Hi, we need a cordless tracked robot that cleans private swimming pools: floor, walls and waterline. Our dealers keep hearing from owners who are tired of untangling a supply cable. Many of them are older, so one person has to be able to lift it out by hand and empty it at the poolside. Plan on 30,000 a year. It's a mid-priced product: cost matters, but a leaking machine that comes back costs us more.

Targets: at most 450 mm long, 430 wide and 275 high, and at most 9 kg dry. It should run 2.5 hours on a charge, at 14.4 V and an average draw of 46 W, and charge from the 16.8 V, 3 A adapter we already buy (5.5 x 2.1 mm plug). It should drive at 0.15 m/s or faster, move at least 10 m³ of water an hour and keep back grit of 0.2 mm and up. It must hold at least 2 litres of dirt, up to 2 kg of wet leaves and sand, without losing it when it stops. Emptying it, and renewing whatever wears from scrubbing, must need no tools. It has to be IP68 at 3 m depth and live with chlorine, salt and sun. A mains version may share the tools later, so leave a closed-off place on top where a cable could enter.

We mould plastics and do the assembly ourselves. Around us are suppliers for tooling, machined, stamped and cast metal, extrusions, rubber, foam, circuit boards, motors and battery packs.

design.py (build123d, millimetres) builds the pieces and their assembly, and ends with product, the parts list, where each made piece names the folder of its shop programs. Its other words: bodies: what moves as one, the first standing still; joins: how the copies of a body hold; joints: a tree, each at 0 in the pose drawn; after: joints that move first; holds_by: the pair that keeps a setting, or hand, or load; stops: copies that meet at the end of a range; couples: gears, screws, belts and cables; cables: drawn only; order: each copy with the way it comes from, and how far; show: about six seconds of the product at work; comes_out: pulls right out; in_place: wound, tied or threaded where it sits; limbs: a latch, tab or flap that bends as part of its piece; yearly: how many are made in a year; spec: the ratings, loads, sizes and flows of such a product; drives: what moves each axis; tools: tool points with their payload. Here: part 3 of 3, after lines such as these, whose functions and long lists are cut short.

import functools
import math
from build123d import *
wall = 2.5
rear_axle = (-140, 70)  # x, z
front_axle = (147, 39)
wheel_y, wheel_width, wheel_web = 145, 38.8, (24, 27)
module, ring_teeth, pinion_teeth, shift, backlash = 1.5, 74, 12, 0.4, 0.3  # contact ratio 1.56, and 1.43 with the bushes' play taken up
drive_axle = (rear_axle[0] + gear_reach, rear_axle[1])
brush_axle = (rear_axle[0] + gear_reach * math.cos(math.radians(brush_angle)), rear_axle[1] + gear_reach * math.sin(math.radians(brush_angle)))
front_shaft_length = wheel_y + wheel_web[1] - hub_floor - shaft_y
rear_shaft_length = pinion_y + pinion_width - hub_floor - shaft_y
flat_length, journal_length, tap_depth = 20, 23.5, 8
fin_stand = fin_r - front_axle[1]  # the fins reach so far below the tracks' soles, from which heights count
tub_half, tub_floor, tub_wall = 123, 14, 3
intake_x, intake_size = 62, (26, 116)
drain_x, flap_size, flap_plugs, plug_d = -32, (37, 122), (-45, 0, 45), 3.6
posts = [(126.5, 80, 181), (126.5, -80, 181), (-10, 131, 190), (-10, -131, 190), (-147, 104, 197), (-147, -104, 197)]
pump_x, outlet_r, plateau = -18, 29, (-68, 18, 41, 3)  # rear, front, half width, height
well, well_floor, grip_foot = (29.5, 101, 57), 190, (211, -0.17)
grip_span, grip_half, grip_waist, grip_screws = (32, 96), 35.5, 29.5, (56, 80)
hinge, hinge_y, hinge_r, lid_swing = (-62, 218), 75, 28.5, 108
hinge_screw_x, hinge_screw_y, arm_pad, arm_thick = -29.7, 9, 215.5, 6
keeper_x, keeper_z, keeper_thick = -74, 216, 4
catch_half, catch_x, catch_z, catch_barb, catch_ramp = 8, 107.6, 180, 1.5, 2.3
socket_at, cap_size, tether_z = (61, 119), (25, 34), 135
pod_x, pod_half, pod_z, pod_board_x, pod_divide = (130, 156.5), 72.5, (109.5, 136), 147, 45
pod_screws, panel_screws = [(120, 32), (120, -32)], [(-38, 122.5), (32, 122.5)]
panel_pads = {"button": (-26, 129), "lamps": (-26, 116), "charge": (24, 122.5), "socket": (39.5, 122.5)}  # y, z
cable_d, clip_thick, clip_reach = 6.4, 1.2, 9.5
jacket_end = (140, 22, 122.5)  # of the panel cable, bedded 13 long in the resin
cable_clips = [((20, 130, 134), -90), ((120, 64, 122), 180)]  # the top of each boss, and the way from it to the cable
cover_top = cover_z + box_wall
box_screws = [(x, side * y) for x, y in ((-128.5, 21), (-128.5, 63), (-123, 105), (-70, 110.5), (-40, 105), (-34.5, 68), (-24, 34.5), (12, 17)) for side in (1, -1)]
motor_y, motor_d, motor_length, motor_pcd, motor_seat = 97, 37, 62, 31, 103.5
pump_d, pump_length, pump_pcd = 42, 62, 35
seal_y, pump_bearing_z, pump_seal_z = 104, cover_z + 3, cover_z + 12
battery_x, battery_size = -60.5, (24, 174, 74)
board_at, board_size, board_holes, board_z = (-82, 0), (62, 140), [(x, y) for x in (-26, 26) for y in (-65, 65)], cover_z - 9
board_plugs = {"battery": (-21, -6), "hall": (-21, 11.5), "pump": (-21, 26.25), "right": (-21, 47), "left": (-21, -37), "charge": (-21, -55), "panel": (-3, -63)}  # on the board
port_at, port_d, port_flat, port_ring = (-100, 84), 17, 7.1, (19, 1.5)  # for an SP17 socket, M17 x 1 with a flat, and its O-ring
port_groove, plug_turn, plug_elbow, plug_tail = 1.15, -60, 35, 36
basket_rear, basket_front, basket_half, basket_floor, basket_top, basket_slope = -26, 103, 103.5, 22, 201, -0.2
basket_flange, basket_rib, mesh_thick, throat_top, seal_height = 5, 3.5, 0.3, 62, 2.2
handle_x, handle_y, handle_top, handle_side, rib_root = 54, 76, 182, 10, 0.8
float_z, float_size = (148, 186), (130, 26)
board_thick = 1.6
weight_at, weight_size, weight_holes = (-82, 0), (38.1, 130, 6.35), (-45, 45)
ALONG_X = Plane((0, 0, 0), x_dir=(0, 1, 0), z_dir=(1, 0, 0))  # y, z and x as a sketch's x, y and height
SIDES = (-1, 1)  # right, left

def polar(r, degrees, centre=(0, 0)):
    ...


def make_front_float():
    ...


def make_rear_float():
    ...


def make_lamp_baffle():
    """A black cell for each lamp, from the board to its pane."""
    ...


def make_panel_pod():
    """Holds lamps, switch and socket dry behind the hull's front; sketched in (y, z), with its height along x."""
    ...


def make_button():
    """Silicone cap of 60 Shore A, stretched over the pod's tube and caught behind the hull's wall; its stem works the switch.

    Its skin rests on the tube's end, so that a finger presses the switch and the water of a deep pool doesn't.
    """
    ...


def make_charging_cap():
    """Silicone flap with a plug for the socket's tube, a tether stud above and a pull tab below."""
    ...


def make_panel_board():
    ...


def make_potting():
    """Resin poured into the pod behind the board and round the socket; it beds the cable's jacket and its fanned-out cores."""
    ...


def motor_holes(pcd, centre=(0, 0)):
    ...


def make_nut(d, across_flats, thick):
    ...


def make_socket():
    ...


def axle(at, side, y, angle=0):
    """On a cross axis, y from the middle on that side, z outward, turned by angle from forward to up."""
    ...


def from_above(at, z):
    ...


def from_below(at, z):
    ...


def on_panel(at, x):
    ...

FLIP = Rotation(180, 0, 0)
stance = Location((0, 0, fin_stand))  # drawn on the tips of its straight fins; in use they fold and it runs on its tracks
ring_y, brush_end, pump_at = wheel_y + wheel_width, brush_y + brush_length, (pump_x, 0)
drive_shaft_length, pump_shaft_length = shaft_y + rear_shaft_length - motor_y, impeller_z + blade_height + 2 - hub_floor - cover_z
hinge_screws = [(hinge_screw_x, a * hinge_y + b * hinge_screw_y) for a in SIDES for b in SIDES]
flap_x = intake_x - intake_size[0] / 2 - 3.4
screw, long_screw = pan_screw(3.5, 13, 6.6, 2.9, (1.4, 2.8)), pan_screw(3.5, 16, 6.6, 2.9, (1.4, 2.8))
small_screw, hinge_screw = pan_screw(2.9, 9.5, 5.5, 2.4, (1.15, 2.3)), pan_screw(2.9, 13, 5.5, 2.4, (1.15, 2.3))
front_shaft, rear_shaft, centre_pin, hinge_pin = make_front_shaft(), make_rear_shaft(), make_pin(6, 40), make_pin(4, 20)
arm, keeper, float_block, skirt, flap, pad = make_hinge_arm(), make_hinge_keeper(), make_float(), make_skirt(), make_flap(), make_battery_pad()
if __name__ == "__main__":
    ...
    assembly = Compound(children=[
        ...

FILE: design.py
        *[stance * from_below((x, 0), well_floor - wall) * screw for x in grip_screws],  # Grip screw
        *[stance * axle(hinge, -1, s * -hinge_y) * arm for s in SIDES],  # Hinge arm
        *[stance * axle(hinge, -1, s * -hinge_y - 10) * hinge_pin for s in SIDES],  # Hinge pin
        *[stance * from_below(p, arm_pad - arm_thick) * hinge_screw for p in hinge_screws],  # Arm screw
        *[stance * from_below((hinge[0], s * hinge_y), keeper_z) * keeper for s in SIDES],  # Hinge keeper
        *[stance * from_below((keeper_x, a * hinge_y + b * 7), keeper_z - keeper_thick) * hinge_screw for a in SIDES for b in SIDES],  # Keeper screw
        *[stance * from_above(p, float_z[0]) * float_block for p in posts[2:4]],  # Float
        stance * make_front_float(),  # Front float-1
        stance * make_rear_float(),  # Rear float-1
        stance * ALONG_X.location * make_panel_pod(),  # Panel pod-1
        *[stance * from_above(p, pod_z[1]) * screw for p in pod_screws],  # Pod screw
        stance * ALONG_X.location * make_lamp_baffle(),  # Lamp baffle-1
        stance * on_panel((0, panel_screws[0][1]), pod_board_x - board_thick) * make_panel_board(),  # Panel board-1
        *[stance * on_panel(p, pod_board_x - board_thick) * FLIP * small_screw for p in panel_screws],  # Panel screw
        stance * ALONG_X.location * make_potting(),  # Potting-1
        stance * on_panel(socket_at, pod_x[1]) * make_socket(),  # Charging socket-1
        stance * on_panel(socket_at, pod_x[1] - wall) * FLIP * make_nut(8, 13, 4),  # Socket nut-1
        stance * ALONG_X.location * make_button(),  # Button-1
        stance * ALONG_X.location * make_charging_cap(),  # Charging cap-1
    ])


# ---- Product


def copies(name, *numbers):
    return [f"{name}-{k}" for k in numbers]


def all_of(name, count, first=1):
    return copies(name, *range(first, first + count))


def put(what, way=None, travel=40):
    return {"put": what if isinstance(what, list) else [what], **({"from": way, "travel": travel} if way else {})}


def made(folder, material, finish):
    return {"folder": folder, "material": material, "finish": finish}


def stainless(name):
    return {"bought": name, "finish": "stainless steel"}


def tapped(points, z0, z1):
    return [{"male": False, "d": 3, "pitch": 0.5, "from": [*p, z0], "to": [*p, z1]} for p in points]


def fine(male, d, z0, z1):
    return {"male": male, "d": d, "pitch": 1, "from": [0, 0, z0], "to": [0, 0, z1]}


def brush_copies(k):
    shaft = f"Front shaft-{k}" if k < 3 else f"Rear shaft-{k - 2}"
    return [f"{name}-{k}" for name in ("Drive plug", "Plug screw", "Brush core", "Brush sleeve", "Idle plug")] + [shaft]


def standing(x, y, z):
    return [x, y, z + fin_stand]


def cross_hinge(name, at, y, **more):
    return {"name": name, "type": "hinge", "on": "frame", "moves": name, "at": standing(at[0], y, at[1]), "axis": [0, 1, 0], **more}


def plug_at(name, under=2):
    x, y = board_plugs[name]
    return [board_at[0] + x, board_at[1] - y, board_z - board_thick - under]


def through_clip(k, way):
    (x, y, z), turn = cable_clips[k]
    middle = Vector(*polar(clip_reach, turn, (x, y)), z + clip_thick + cable_d / 2)
    return [(tuple(middle + Vector(way) * reach), way) for reach in (-5, 5)]


def cable(d, *points):
    """Through fixed points; each is (place, direction)."""
    return {"d": d, "finish": "black rubber", "through": [["frame", standing(*p), list(way)] for p, way in points]}


UP, DOWN, AHEAD, BACK = [0, 0, 1], [0, 0, -1], [1, 0, 0], [-1, 0, 0]
HANDS = [(1, "right", -1), (2, "left", 1)]
FLOATS = ["Float-1", "Float-2", "Front float-1", "Rear float-1"]
FLAP_LEAF = [[3.5, -flap_size[1] / 2 - 1, -2], [flap_size[0], flap_size[1] / 2 + 1, 0.5]]
BLACK, BLUE, RUBBER = "#2b2b2d plastic", "#3f6fa8 plastic", "#262626 rubber"
GEARMOTOR = "brushless gear motor 37 mm, 14.4 V 8 W, 30:1, 160 rpm, with Hall sensors"
PUMP_MOTOR = "brushless motor 42 mm, 14.4 V 35 W, 2800 rpm, with Hall sensors"


def side_steps(k, hand, s):
    """One side frame with its two brush halves, built aside and pushed on."""
    out, inward = [0, s, 0], [0, -s, 0]
    steps = []
    for n in (k, k + 2):
        plug, plug_screw, core_copy, sleeve_copy, idle, shaft = brush_copies(n)
        steps.append({"group": f"brush {n}", "steps": [put(plug), put(shaft, out), put(plug_screw, inward), put(core_copy, inward), put(idle, inward), {"put": [sleeve_copy], "in_place": "opened"}]})
    steps.append({"group": f"{hand} side", "steps": [
        put(f"{hand.capitalize()} frame-1"), put(copies("Brush bush", k, k + 2, k + 4), out, 80), put([f"@brush {k}"], inward, 70), put([f"@brush {k + 2}"], inward, 70),
        put([f"Front wheel-{k}", f"Pinion-{k + 2}"], out, 60), put([f"Hub screw-{k}", f"Pinion screw-{k + 2}"], out, 60)]})
    steps.append(put([f"@{hand} side"], out, 170))
    if s < 0:
        steps.append(put(all_of("Centre pin", 2), inward, 160))
    return steps + [
        put(all_of("Frame screw", 6, 6 * k - 5), out, 70), put([f"Pinion-{k}", f"Wheel bush-{k}"], out, 60), put(f"Pinion screw-{k}", out), put(f"Rear wheel-{k}", out, 60),
        put(f"Wheel disc-{k}", out), put(f"Wheel screw-{k}", out), put(f"Track-{k}", out, 60),
        put([f"Rear ring-{k}", f"Front ring-{k}"], out), put([f"Rear cap-{k}", f"Front cap-{k}"], out), put(f"Side cover-{k}", out)]


product = {
    "name": "Cordless tracked pool cleaner",
    "yearly": 30000,
    "pieces": {
        "Tub": made("tub", "ABS", BLACK),

        "Right frame": made("right_frame", "PBT-GF30", BLACK),
        "Left frame": made("left_frame", "PBT-GF30", BLACK),
        "Side cover": made("side_cover", "ASA", BLACK),
        "Track": made("track", "TPU", RUBBER),
        "Rear wheel": made("rear_wheel", "acetal (POM)", BLACK),
        "Front wheel": made("front_wheel", "acetal (POM)", BLACK),
        "Rear ring": made("rear_ring", "ASA", BLUE),
        "Front ring": made("front_ring", "ASA", BLUE),
        "Rear cap": made("rear_cap", "ASA", BLACK),
        "Front cap": made("front_cap", "ASA", BLACK),
        "Wheel bush": made("wheel_bush", "HDPE", "white plastic"),
        "Wheel disc": made("wheel_disc", "acetal (POM)", "dark grey plastic"),
        "Pinion": made("pinion", "acetal (POM)", "white plastic"),
        "Brush bush": made("brush_bush", "acetal (POM)", "white plastic"),
        "Brush sleeve": made("brush_sleeve", "TPU", RUBBER),
        "Brush core": made("brush_core", "ABS", BLACK),
        "Drive plug": made("drive_plug", "acetal (POM)", BLUE),
        "Idle plug": made("idle_plug", "acetal (POM)", BLUE),
        "Front shaft": {**made("front_shaft", "stainless steel 316", "stainless steel"), "threads": tapped([(0, 0)], 0, tap_depth) + tapped([(0, 0)], front_shaft_length, front_shaft_length - tap_depth)},
        "Rear shaft": {**made("rear_shaft", "stainless steel 316", "stainless steel"), "threads": tapped([(0, 0)], 0, tap_depth) + tapped([(0, 0)], rear_shaft_length, rear_shaft_length - tap_depth)},
        "Trim weight": {**made("trim_weight", "stainless steel 316", "stainless steel"), "threads": tapped([(0, y) for y in weight_holes], 0, weight_size[2])},
        "Skirt": made("skirt", "rubber EPDM", RUBBER),
        "Flap": made("flap", "rubber EPDM", RUBBER),
        "Basket": made("basket", "ABS", "light grey plastic"),
        "Basket handle": made("basket_handle", "ABS", "light grey plastic"),
        "Motor box": made("motor_box", "PC-ABS", "dark grey plastic"),
        "Box cover": made("box_cover", "PC-ABS", "dark grey plastic"),
        "Motor shim": made("motor_shim", "PC-ABS", "dark grey plastic"),
        "Box gasket": made("box_gasket", "silicone", "#c0552e rubber"),
        "Impeller": made("impeller", "PA6-GF30", "dark grey plastic"),
        "Duct": made("duct", "ABS", BLACK),
        "Main board": made("main_board", "FR4", "green plastic"),
        "Panel board": made("panel_board", "FR4", "green plastic"),
        "Hull": made("hull", "ASA", BLACK),
        "Band": made("band", "ASA", BLACK),
        "Shell": made("shell", "ASA", BLUE),
        "Handle liner": made("handle_liner", "ASA", BLACK),
        "Deck": made("deck", "ASA", BLACK),
        "Deck cap": made("deck_cap", "TPE", BLACK),
        "Grille": made("grille", "ASA", BLUE),
        "Lid": made("lid", "PC", "#1d1d20 plastic"),
        "Lid grip": made("lid_grip", "ASA", BLUE),
        "Hinge arm": made("hinge_arm", "PBT-GF30", BLACK),
        "Hinge keeper": made("hinge_keeper", "acetal (POM)", BLACK),
        # The floats leave about 4 N of weight in water, which the jet's and the suction's grip carry up a wall. They are rigid EPP
        "Float": made("float", "foam", "white plastic"),
        "Front float": made("front_float", "foam", "white plastic"),
        "Rear float": made("rear_float", "foam", "white plastic"),
        "Panel pod": made("panel_pod", "PC", "white plastic"),
        "Lamp baffle": made("lamp_baffle", "ABS", BLACK),
        "Button": made("button", "silicone", "#3f6fa8 rubber"),
        "Charging cap": made("charging_cap", "silicone", "#3f6fa8 rubber"),
        "Filter mesh": {"bought": "woven polyester filter mesh, 180 micron", "material": "fabric", "finish": "white plastic", "grams": 12},
        "Basket seal": {"bought": "soft EPDM foam sealing strip 4 x 3, 10 kPa at 30%, self-adhesive", "material": "foam", "finish": "black rubber", "grams": 2},
        "Battery pad": {"bought": "foam pad 20 x 14 x 4, self-adhesive", "material": "foam", "finish": "black rubber", "grams": 0.2},
        "Potting": {"bought": "polyurethane potting resin", "material": "resin", "finish": "black plastic", "grams": 55},
        "Battery": {"bought": "lithium-ion battery pack 4S2P 21700, 14.4 V 10 Ah, with protection board and thermistor", "finish": "blue plastic", "grams": 660},
        "Drive motor": {"bought": GEARMOTOR, "finish": "steel", "grams": 270, "threads": tapped(motor_holes(motor_pcd), 0, -7)},
        "Drive shaft": {"bought": GEARMOTOR, "finish": "stainless steel", "grams": 30, "threads": tapped([(0, 0)], drive_shaft_length, drive_shaft_length - tap_depth)},
        "Pump motor": {"bought": PUMP_MOTOR, "finish": "blackened steel", "grams": 425, "threads": tapped(motor_holes(pump_pcd), 0, -7)},
        "Pump shaft": {"bought": PUMP_MOTOR, "finish": "stainless steel", "grams": 25, "threads": tapped([(0, 0)], pump_shaft_length, pump_shaft_length - tap_depth)},
        "Shaft seal": {"bought": "twin-lip shaft seal 8 x 19 x 7, NBR, stainless spring", "material": "rubber NBR", "finish": "black rubber", "grams": 2},
        **{f"Pump bearing {part} ring": {"bought": "BEARING 608"} for part in ("outer", "inner")},
        "Box socket": {"bought": "circular panel socket SP17, 9 pins 5 A, IP68, sealed contacts", "finish": "black plastic", "grams": 9, "threads": [fine(True, port_d, 0, -11), fine(True, 20, 3.5, 12.5)]},
        "Box socket nut": {"bought": "lock nut M17 x 1, nylon", "material": "PA6", "finish": "black plastic", "grams": 1, "threads": [fine(False, port_d, 0, 4)]},
        "Box socket ring": {"bought": "ORING 19x1.5", "material": "rubber EPDM"},
        "Panel plug": {"bought": "angled cable plug SP17, 9 pins 5 A, IP68, with cable gland", "finish": "black plastic", "grams": 22, "threads": [fine(False, 20, 3.5, 12.5)]},
        "Cable clip": {"bought": "nylon P-clip 6.4, 10 wide", "material": "PA6", "finish": "black plastic", "grams": 0.7},
        "Charging socket": {"bought": "JACK 5.5x2.1"},
        "Socket nut": stainless("ISO4035 M8x1"),
        "Centre pin": stainless("ISO2338 6x40"),
        "Hinge pin": stainless("ISO2338 4x20"),
        "Sealing washer": {"bought": "bonded seal 3.6 x 7.5 x 1, stainless steel and NBR", "finish": "stainless steel", "grams": 0.2},
        **{f"{use} screw": stainless("TAPPING 3.5x13") for use in ("Frame", "Wheel", "Foot", "Box", "Duct", "Hull", "Liner", "Grip", "Pod", "Handle", "Clip")},
        **{f"{use} screw": stainless("TAPPING 2.9x9.5") for use in ("Board", "Panel")},
        **{f"{use} screw": stainless("ISO7045 M3x8 with locking patch") for use in ("Hub", "Pinion", "Plug", "Pump", "Impeller", "Weight")},
        "Shell screw": stainless("TAPPING 3.5x16"),
        **{f"{use} screw": stainless("TAPPING 2.9x13") for use in ("Arm", "Keeper")},
        "Motor screw": stainless("ISO7045 M3x12 with locking patch"),
    },
    "bodies": {
        "frame": ["Tub-1"],
        **{f"{hand} track": [f"{name}-{k}" for name in ("Rear wheel", "Rear ring", "Rear cap")] for k, hand, s in HANDS},
        **{f"{hand} pinion": [f"{name}-{k}" for name in ("Drive shaft", "Pinion", "Pinion screw")] for k, hand, s in HANDS},
        **{f"{hand} front brush": [f"{name}-{k}" for name in ("Front wheel", "Front ring", "Front cap", "Hub screw")] + brush_copies(k) + ["Centre pin-1"][k - 1:] for k, hand, s in HANDS},
        **{f"{hand} rear brush": [f"Pinion-{k + 2}", f"Pinion screw-{k + 2}"] + brush_copies(k + 2) + ["Centre pin-2"][k - 1:] for k, hand, s in HANDS},
        "impeller": ["Pump shaft-1", "Pump bearing inner ring-1", "Impeller-1", "Impeller screw-1"],
        "lid": ["Lid-1", "Lid grip-1", *all_of("Grip screw", 2), *all_of("Hinge arm", 2), *all_of("Arm screw", 4)],
        "basket": ["Basket-1", "Filter mesh-1", "Basket seal-1", "Flap-2", "Basket handle-1", *all_of("Handle screw", 2)],
    },
    "joins": [
        *[[f"{end} cap-{k}", f"{end} wheel-{k}", "snap"] for end in ("Rear", "Front") for k in (1, 2)],
        *[[f"Side cover-{k}", f"{hand.capitalize()} frame-1", "snap"] for k, hand, s in HANDS],
        *[[f"Brush bush-{k + n}", f"{hand.capitalize()} frame-1", "press"] for k, hand, s in HANDS for n in (0, 2, 4)],
        *[[f"Wheel bush-{k}", f"{hand.capitalize()} frame-1", "press"] for k, hand, s in HANDS],
        *[[f"Brush sleeve-{k}", f"Brush core-{k}", "snap"] for k in (1, 2, 3, 4)],
        *[[f"{plug} plug-{k}", f"Brush core-{k}", "snap"] for plug in ("Drive", "Idle") for k in (1, 2, 3, 4)],
        *[[f"Shaft seal-{k}", "Motor box-1", "press"] for k in (1, 2)],
        ["Pump bearing outer ring-1", "Box cover-1", "press"], ["Shaft seal-3", "Box cover-1", "press"], ["Pump bearing inner ring-1", "Pump shaft-1", "press"],
        ["Skirt-1", "Tub-1", "snap"], ["Flap-1", "Tub-1", "snap"], ["Flap-2", "Basket-1", "snap"],
        ["Basket-1", "Filter mesh-1", "overmould"], ["Basket seal-1", "Basket-1", "glue"],
        *[[f"Battery pad-{k}", "Battery-1", "glue"] for k in (1, 2)],
        *[[name, "Hull-1", "press"] for name in FLOATS],
        ["Grille-1", "Deck-1", "snap"], ["Deck cap-1", "Deck-1", "snap"], ["Potting-1", "Panel pod-1", "glue"],
        ["Button-1", "Panel pod-1", "press"], ["Button-1", "Hull-1", "snap"], ["Charging cap-1", "Hull-1", "snap"],
    ],
    "joints": [
        *[cross_hinge(f"{hand} track", rear_axle, s * (wheel_y + 17)) for k, hand, s in HANDS],
        *[cross_hinge(f"{hand} pinion", drive_axle, s * (tub_half + 10)) for k, hand, s in HANDS],
        *[cross_hinge(f"{hand} front brush", front_axle, s * (tub_half + 10)) for k, hand, s in HANDS],
        *[cross_hinge(f"{hand} rear brush", brush_axle, s * (tub_half + 10)) for k, hand, s in HANDS],
        {"name": "impeller", "type": "hinge", "on": "frame", "moves": "impeller", "at": standing(*pump_at, pump_bearing_z), "axis": DOWN},
        {**cross_hinge("lid", hinge, 0), "axis": [0, -1, 0], "range": [0, lid_swing], "after": {"catch": 8}, "holds_by": "hand"},
        {"name": "basket", "type": "slide", "on": "frame", "moves": "basket", "at": standing(intake_x, 0, basket_floor), "axis": UP, "range": [0, 230], "comes_out": True, "holds_by": "hand", "after": {"catch": 8, "lid": lid_swing}},
    ],
    "stops": [{"joint": "lid", "at": lid_swing, "between": ["Hinge arm-1", "Deck-1"]}, {"joint": "lid", "at": 0, "between": ["Lid-1", "Deck-1"]}],
    "limbs": [
        {"name": "catch", "of": "Lid-1", "box": [[catch_x - 2.5, -catch_half - 0.3, catch_z - 5], [catch_x + 3, catch_half + 0.3, 193.8]], "at": standing(catch_x - 0.9, 0, 193.8), "axis": [0, 1, 0], "range": [0, 8]},
        {"name": "charging cap", "of": "Charging cap-1", "box": [[socket_at[0] - 14, 95, 157], [socket_at[0] + 14, tether_z - 3, 180]], "at": standing(167, socket_at[0], tether_z - 3), "axis": [0, -1, 0], "range": [0, 90]},
        # The pump's flow lifts the intake flap and sucks the drain flap shut; out of the pool the water's weight does the opposite
        {"name": "intake flap", "of": "Flap-2", "box": FLAP_LEAF, "at": standing(flap_x + 3.5, 0, throat_top + 0.75), "axis": [0, -1, 0], "range": [0, 70]},
        {"name": "drain flap", "of": "Flap-1", "box": FLAP_LEAF, "at": standing(drain_x + 3.5, 0, tub_floor - 0.75), "axis": [0, 1, 0], "range": [0, 25]},
    ],
    "couples": [
        *[{"follows": f"{hand} pinion", "drive": f"{hand} track", "ratio": ring_teeth / pinion_teeth, "between": [f"Pinion-{k}", f"Rear wheel-{k}"]} for k, hand, s in HANDS],
        *[{"follows": f"{hand} rear brush", "drive": f"{hand} track", "ratio": ring_teeth / pinion_teeth, "between": [f"Pinion-{k + 2}", f"Rear wheel-{k}"]} for k, hand, s in HANDS],
        *[{"follows": f"{hand} front brush", "drive": f"{hand} track", "between": [f"Front wheel-{k}", f"Rear wheel-{k}"], "belt": f"Track-{k}"} for k, hand, s in HANDS],
    ],
    "drives": [
        *[{"joint": f"{hand} track", "by": [f"Drive motor-{k}", f"Drive shaft-{k}"], "rated": 1.9, "peak": 4, "speed": 155} for k, hand, s in HANDS],
        {"joint": "impeller", "by": ["Pump motor-1", "Pump shaft-1"], "rated": 0.11, "peak": 0.15, "speed": 16800},
    ],
    "tools": [{"on": "Basket-1", "at": standing(handle_x, 0, 100), "payload_kg": 2}],  # a basket full of wet leaves and sand, an estimate
    # Supply: the pack gives 14.4 V (16.8 V full), 3.2 A on average and 6 A at most, through the main board's 10 A fuse and its latch.
    # A step-down converter makes 5 V, 0.1 A for the Hall sensors and lamps, and a regulator from that 3.3 V for the processor and the gyroscope.
    # Each motor has a three-phase bridge, limited by its shunt, which an amplifier reads at 0.4 V/A: 1.3 A for a track (one cable for phases and
    # Hall sensors, 3 A plug), 3.4 A for the pump (phases 3 x 0.75 mm2 on a 10 A plug, Hall sensors on a cable and plug of their own).
    # The pump's current also tells when the cleaner is out of the water, and then all three stop.
    # The charger (16.8 V, 3 A) feeds the converter but not the bridges. The processor then shows the charge on the lamps, and shuts the
    # charge switch only while the pack's thermistor reads 0 to 45 C. It opens it each second to see that the charger is still there.
    # The panel cable (2 x 0.5 and 7 x 0.14 mm2) brings the button, the four lamps and the charging socket to the box's sealed socket.
    # There is no stop button: the button drops the latch.
    "cables": [
        # The leads of the pack and the gearmotors are 200 long, to be plugged in with the cover laid over beside the box; their loops hang between the motors
        cable(4, ((battery_x - battery_size[0] / 2, -34, 100), BACK), ((-85, -28, 88), (0, 0.45, -0.9)), ((-81, -21, 66), (0.1, 0, -1)), ((-79, -12, 42), (0, 0.7, -0.7)), ((-79, 12, 42), (0, 0.7, 0.7)),
              ((-79, 20, 66), UP), ((-90, 13, 95), (-0.7, -0.4, 0.6)), (plug_at("battery", 16), UP), (plug_at("battery"), UP)),
        *[cable(4, ((x, s * (motor_y - motor_length), 78), (0, -s, 0)), ((x, s * 20, 63), DOWN), ((x, s * 20, 53), DOWN), ((x, s * 5, 38), (0, -s, 0)), ((x, -s * 10, 53), UP), ((x, -s * 10, 76), UP),
                ((x, s * 8, 94), (0, s, 0)), ((x, plug_at(hand)[1] - s * 20, 94), (0, s, 0)), (plug_at(hand, 10), UP), (plug_at(hand), UP)) for (k, hand, s), x in zip(HANDS, (-106, -97))],
        cable(5, ((pump_x - pump_d / 2 + 0.5, -5, 114), BACK), ((-70, -14, 111.5), (-1, -0.4, -0.3)), ((-87, -21, 104), (-1, -0.3, -0.25)), (plug_at("pump", 12), UP), (plug_at("pump"), UP)),
        cable(3, ((pump_x - pump_d / 2 + 0.5, 2, 114), BACK), ((-70, -5, 112), (-1, -0.2, -0.1)), ((-90, -10, 107), (-1, -0.1, -0.1)), (plug_at("hall", 10), UP), (plug_at("hall"), UP)),
        cable(4, ((port_at[0] - 2, port_at[1], cover_top - 15), DOWN), ((-102, port_at[1], 112), DOWN), ((-102.5, 69.5, 97.5), (0, -1, 0)), (plug_at("charge", 16), UP), (plug_at("charge"), UP)),
        cable(4, ((port_at[0] + 3, port_at[1] + 2, cover_top - 15), DOWN), ((-97, 86, 116), DOWN), ((-91, 74.5, 103), (0.45, -0.9, 0)), (plug_at("panel", 12), UP), (plug_at("panel"), UP)),
        # The panel cable's loop over the box lets the top be held 150 above the tub; two clips take its pull off the resin
        cable(cable_d, ((*polar(plug_tail, plug_turn, port_at), cover_top + plug_elbow), (*polar(1, plug_turn), 0)), ((-98, 21, 174), (-1, -0.1, -0.1)), ((-123, 44, 168), (0, 1, -0.1)),
              ((-123, 86, 162), (0, 1, -0.1)), ((-99, 110, 157), (1, 0, -0.1)), ((-35, 111, 152), (1, 0, -0.1)), *through_clip(0, AHEAD), ((70, 118, 133), (1, -0.2, -0.1)), *through_clip(1, (0, -1, 0)),
              ((116, 46, 125.5), (1, -1, -0.15)), (jacket_end, (1, -1, 0))),
        *[cable(1.6, (jacket_end, (0.3, -1, 0)), ((pod_x[0] + 9, 0, z), (0, -1, 0)), ((pod_board_x - board_thick, y, z), (1, -1, 0))) for y, z in map(panel_pads.get, ("button", "lamps"))],
        cable(2.4, (jacket_end, (1, 0.3, 0)), ((pod_board_x - board_thick, *panel_pads["charge"]), (1, 0.3, 0))),
        cable(2.4, ((pod_board_x - board_thick, *panel_pads["socket"]), BACK), ((pod_x[0] + 5, 50, socket_at[1]), (0, 1, 0)), ((pod_x[1] - 13, *socket_at), AHEAD)),
    ],
    "order": [
        # Each shaft seal goes in after its motor, back first, over a sleeve that covers the shaft's flat
        {"group": "cover", "steps": [
            put("Box cover-1"), put(["Pump bearing outer ring-1", "Pump bearing inner ring-1"], DOWN, 45), put(["Pump motor-1", "Pump shaft-1"], DOWN, 80),
            put(all_of("Sealing washer", 4, 9), UP, 50), put(all_of("Pump screw", 4), UP, 60), put("Shaft seal-3", UP, 50),
            put("Box socket ring-1", UP), put("Box socket-1", UP), put("Box socket nut-1", DOWN),
            put("Main board-1", DOWN), put(all_of("Board screw", 4), DOWN, 70)]},
        *[{"group": f"drive {k}", "steps": [put([f"Drive motor-{k}", f"Drive shaft-{k}"]), put(f"Motor shim-{k}", [0, s, 0], 70)]} for k, hand, s in HANDS],
        {"group": "box", "steps": [
            put("Motor box-1"),
            *[step for k, hand, s in HANDS for step in (
                {"put": [f"@drive {k}"], "path": [[0, -s * 64, 0], [0, 0, 100]]},
                put(all_of("Sealing washer", 4, 4 * k - 3), [0, s, 0], 60), put(all_of("Motor screw", 4, 4 * k - 3), [0, s, 0], 70), put(f"Shaft seal-{k}", [0, s, 0], 70))],
            put("Battery-1", UP, 120), put(all_of("Battery pad", 2), UP), put("Box gasket-1", UP), put(["@cover"], UP, 80), put(all_of("Box screw", len(box_screws)), UP, 70),
            put("Impeller-1", UP), put("Impeller screw-1", UP), put("Duct-1", UP), put(all_of("Duct screw", 3), UP, 80)]},
        {"group": "basket", "steps": [put("Filter mesh-1"), put("Basket-1", DOWN, 200), put("Flap-2", UP, 170), put("Basket seal-1", UP),
                                      put("Basket handle-1", UP, 190), put(all_of("Handle screw", 2), DOWN)]},
        {"group": "lid", "steps": [put("Lid-1"), put("Lid grip-1", UP, 50), put(all_of("Grip screw", 2), DOWN)]},
        *[{"group": f"hinge {k}", "steps": [put(f"Hinge arm-{k}"), put(f"Hinge pin-{k}", [0, 1, 0], 30)]} for k in (1, 2)],
        {"group": "deck", "steps": [
            put("Deck-1"), put(["Grille-1", "Deck cap-1"], UP), put(["@hinge 1"], DOWN, 70), put(["@hinge 2"], DOWN, 70),
            {"put": all_of("Hinge keeper", 2), "path": [[-10, 0, -3], [-8, 0, -60]]}, put(all_of("Keeper screw", 4), DOWN, 70), put(["@lid"], UP, 70), put(all_of("Arm screw", 4), DOWN, 70)]},
        {"group": "shell", "steps": [put("Shell-1"), put("Handle liner-1", DOWN, 70), put(all_of("Liner screw", 2), DOWN, 70)]},
        {"group": "pod", "steps": [
            put("Panel pod-1"), put("Charging socket-1", AHEAD), put("Socket nut-1", BACK), put("Lamp baffle-1", BACK), put("Panel board-1", BACK), put(all_of("Panel screw", 2), BACK), {"put": ["Potting-1"], "in_place": "poured"}]},
        {"group": "top", "steps": [
            put("Hull-1"), {"put": ["@pod"], "path": [[-3.8, 0, 0], [0, 0, 100]]}, put(all_of("Pod screw", 2), UP, 80), put(["Button-1", "Charging cap-1"], AHEAD),
            put(all_of("Cable clip", 2), UP, 60), put(all_of("Clip screw", 2), UP, 80),
            put(FLOATS, UP, 70), put("Band-1", UP, 70), put(["@deck"], UP, 70), put(["@shell"], UP, 90), put(all_of("Shell screw", 6), DOWN, 130)]},
        put("Tub-1"), put(["Skirt-1", "Flap-1"], DOWN), put("Trim weight-1", UP, 130), put(all_of("Weight screw", 2), DOWN), put(["@box"], UP, 130), put(["@basket"], UP, 210),
        # The panel's plug is screwed on while the top is held above the tub
        put("Panel plug-1", UP), put(["@top"], UP, 150), put(all_of("Hull screw", 4), DOWN, 150),
        *[step for hand in HANDS for step in side_steps(*hand)],
        # The bushes in the side frames have lined the box up by its shafts
        put(all_of("Foot screw", 4), DOWN),
    ],
    "show": [
        {"move": {"impeller": 180, "intake flap": 55}, "seconds": 0.3},
        {"move": {"right track": 240, "left track": 240, "impeller": 1440}, "seconds": 2, "steady": True},
        {"move": {"right track": 360, "left track": 120, "impeller": 2160}, "seconds": 1, "steady": True},
        {"move": {"intake flap": 0, "catch": 8}, "seconds": 0.2},
        {"move": {"lid": lid_swing}, "seconds": 1},
        {"move": {"basket": 200}, "seconds": 1},
        {"move": {"basket": 0}, "seconds": 0.8},
        {"move": {"lid": 0}, "seconds": 0.8},
        {"move": {"catch": 0}, "seconds": 0.1},
    ],
    "spec": {"size": [408, 386, 246], "grams": 8000, "volts": 14.4, "watts": 46, "ip": 68, "run_hours": 2.5},
}
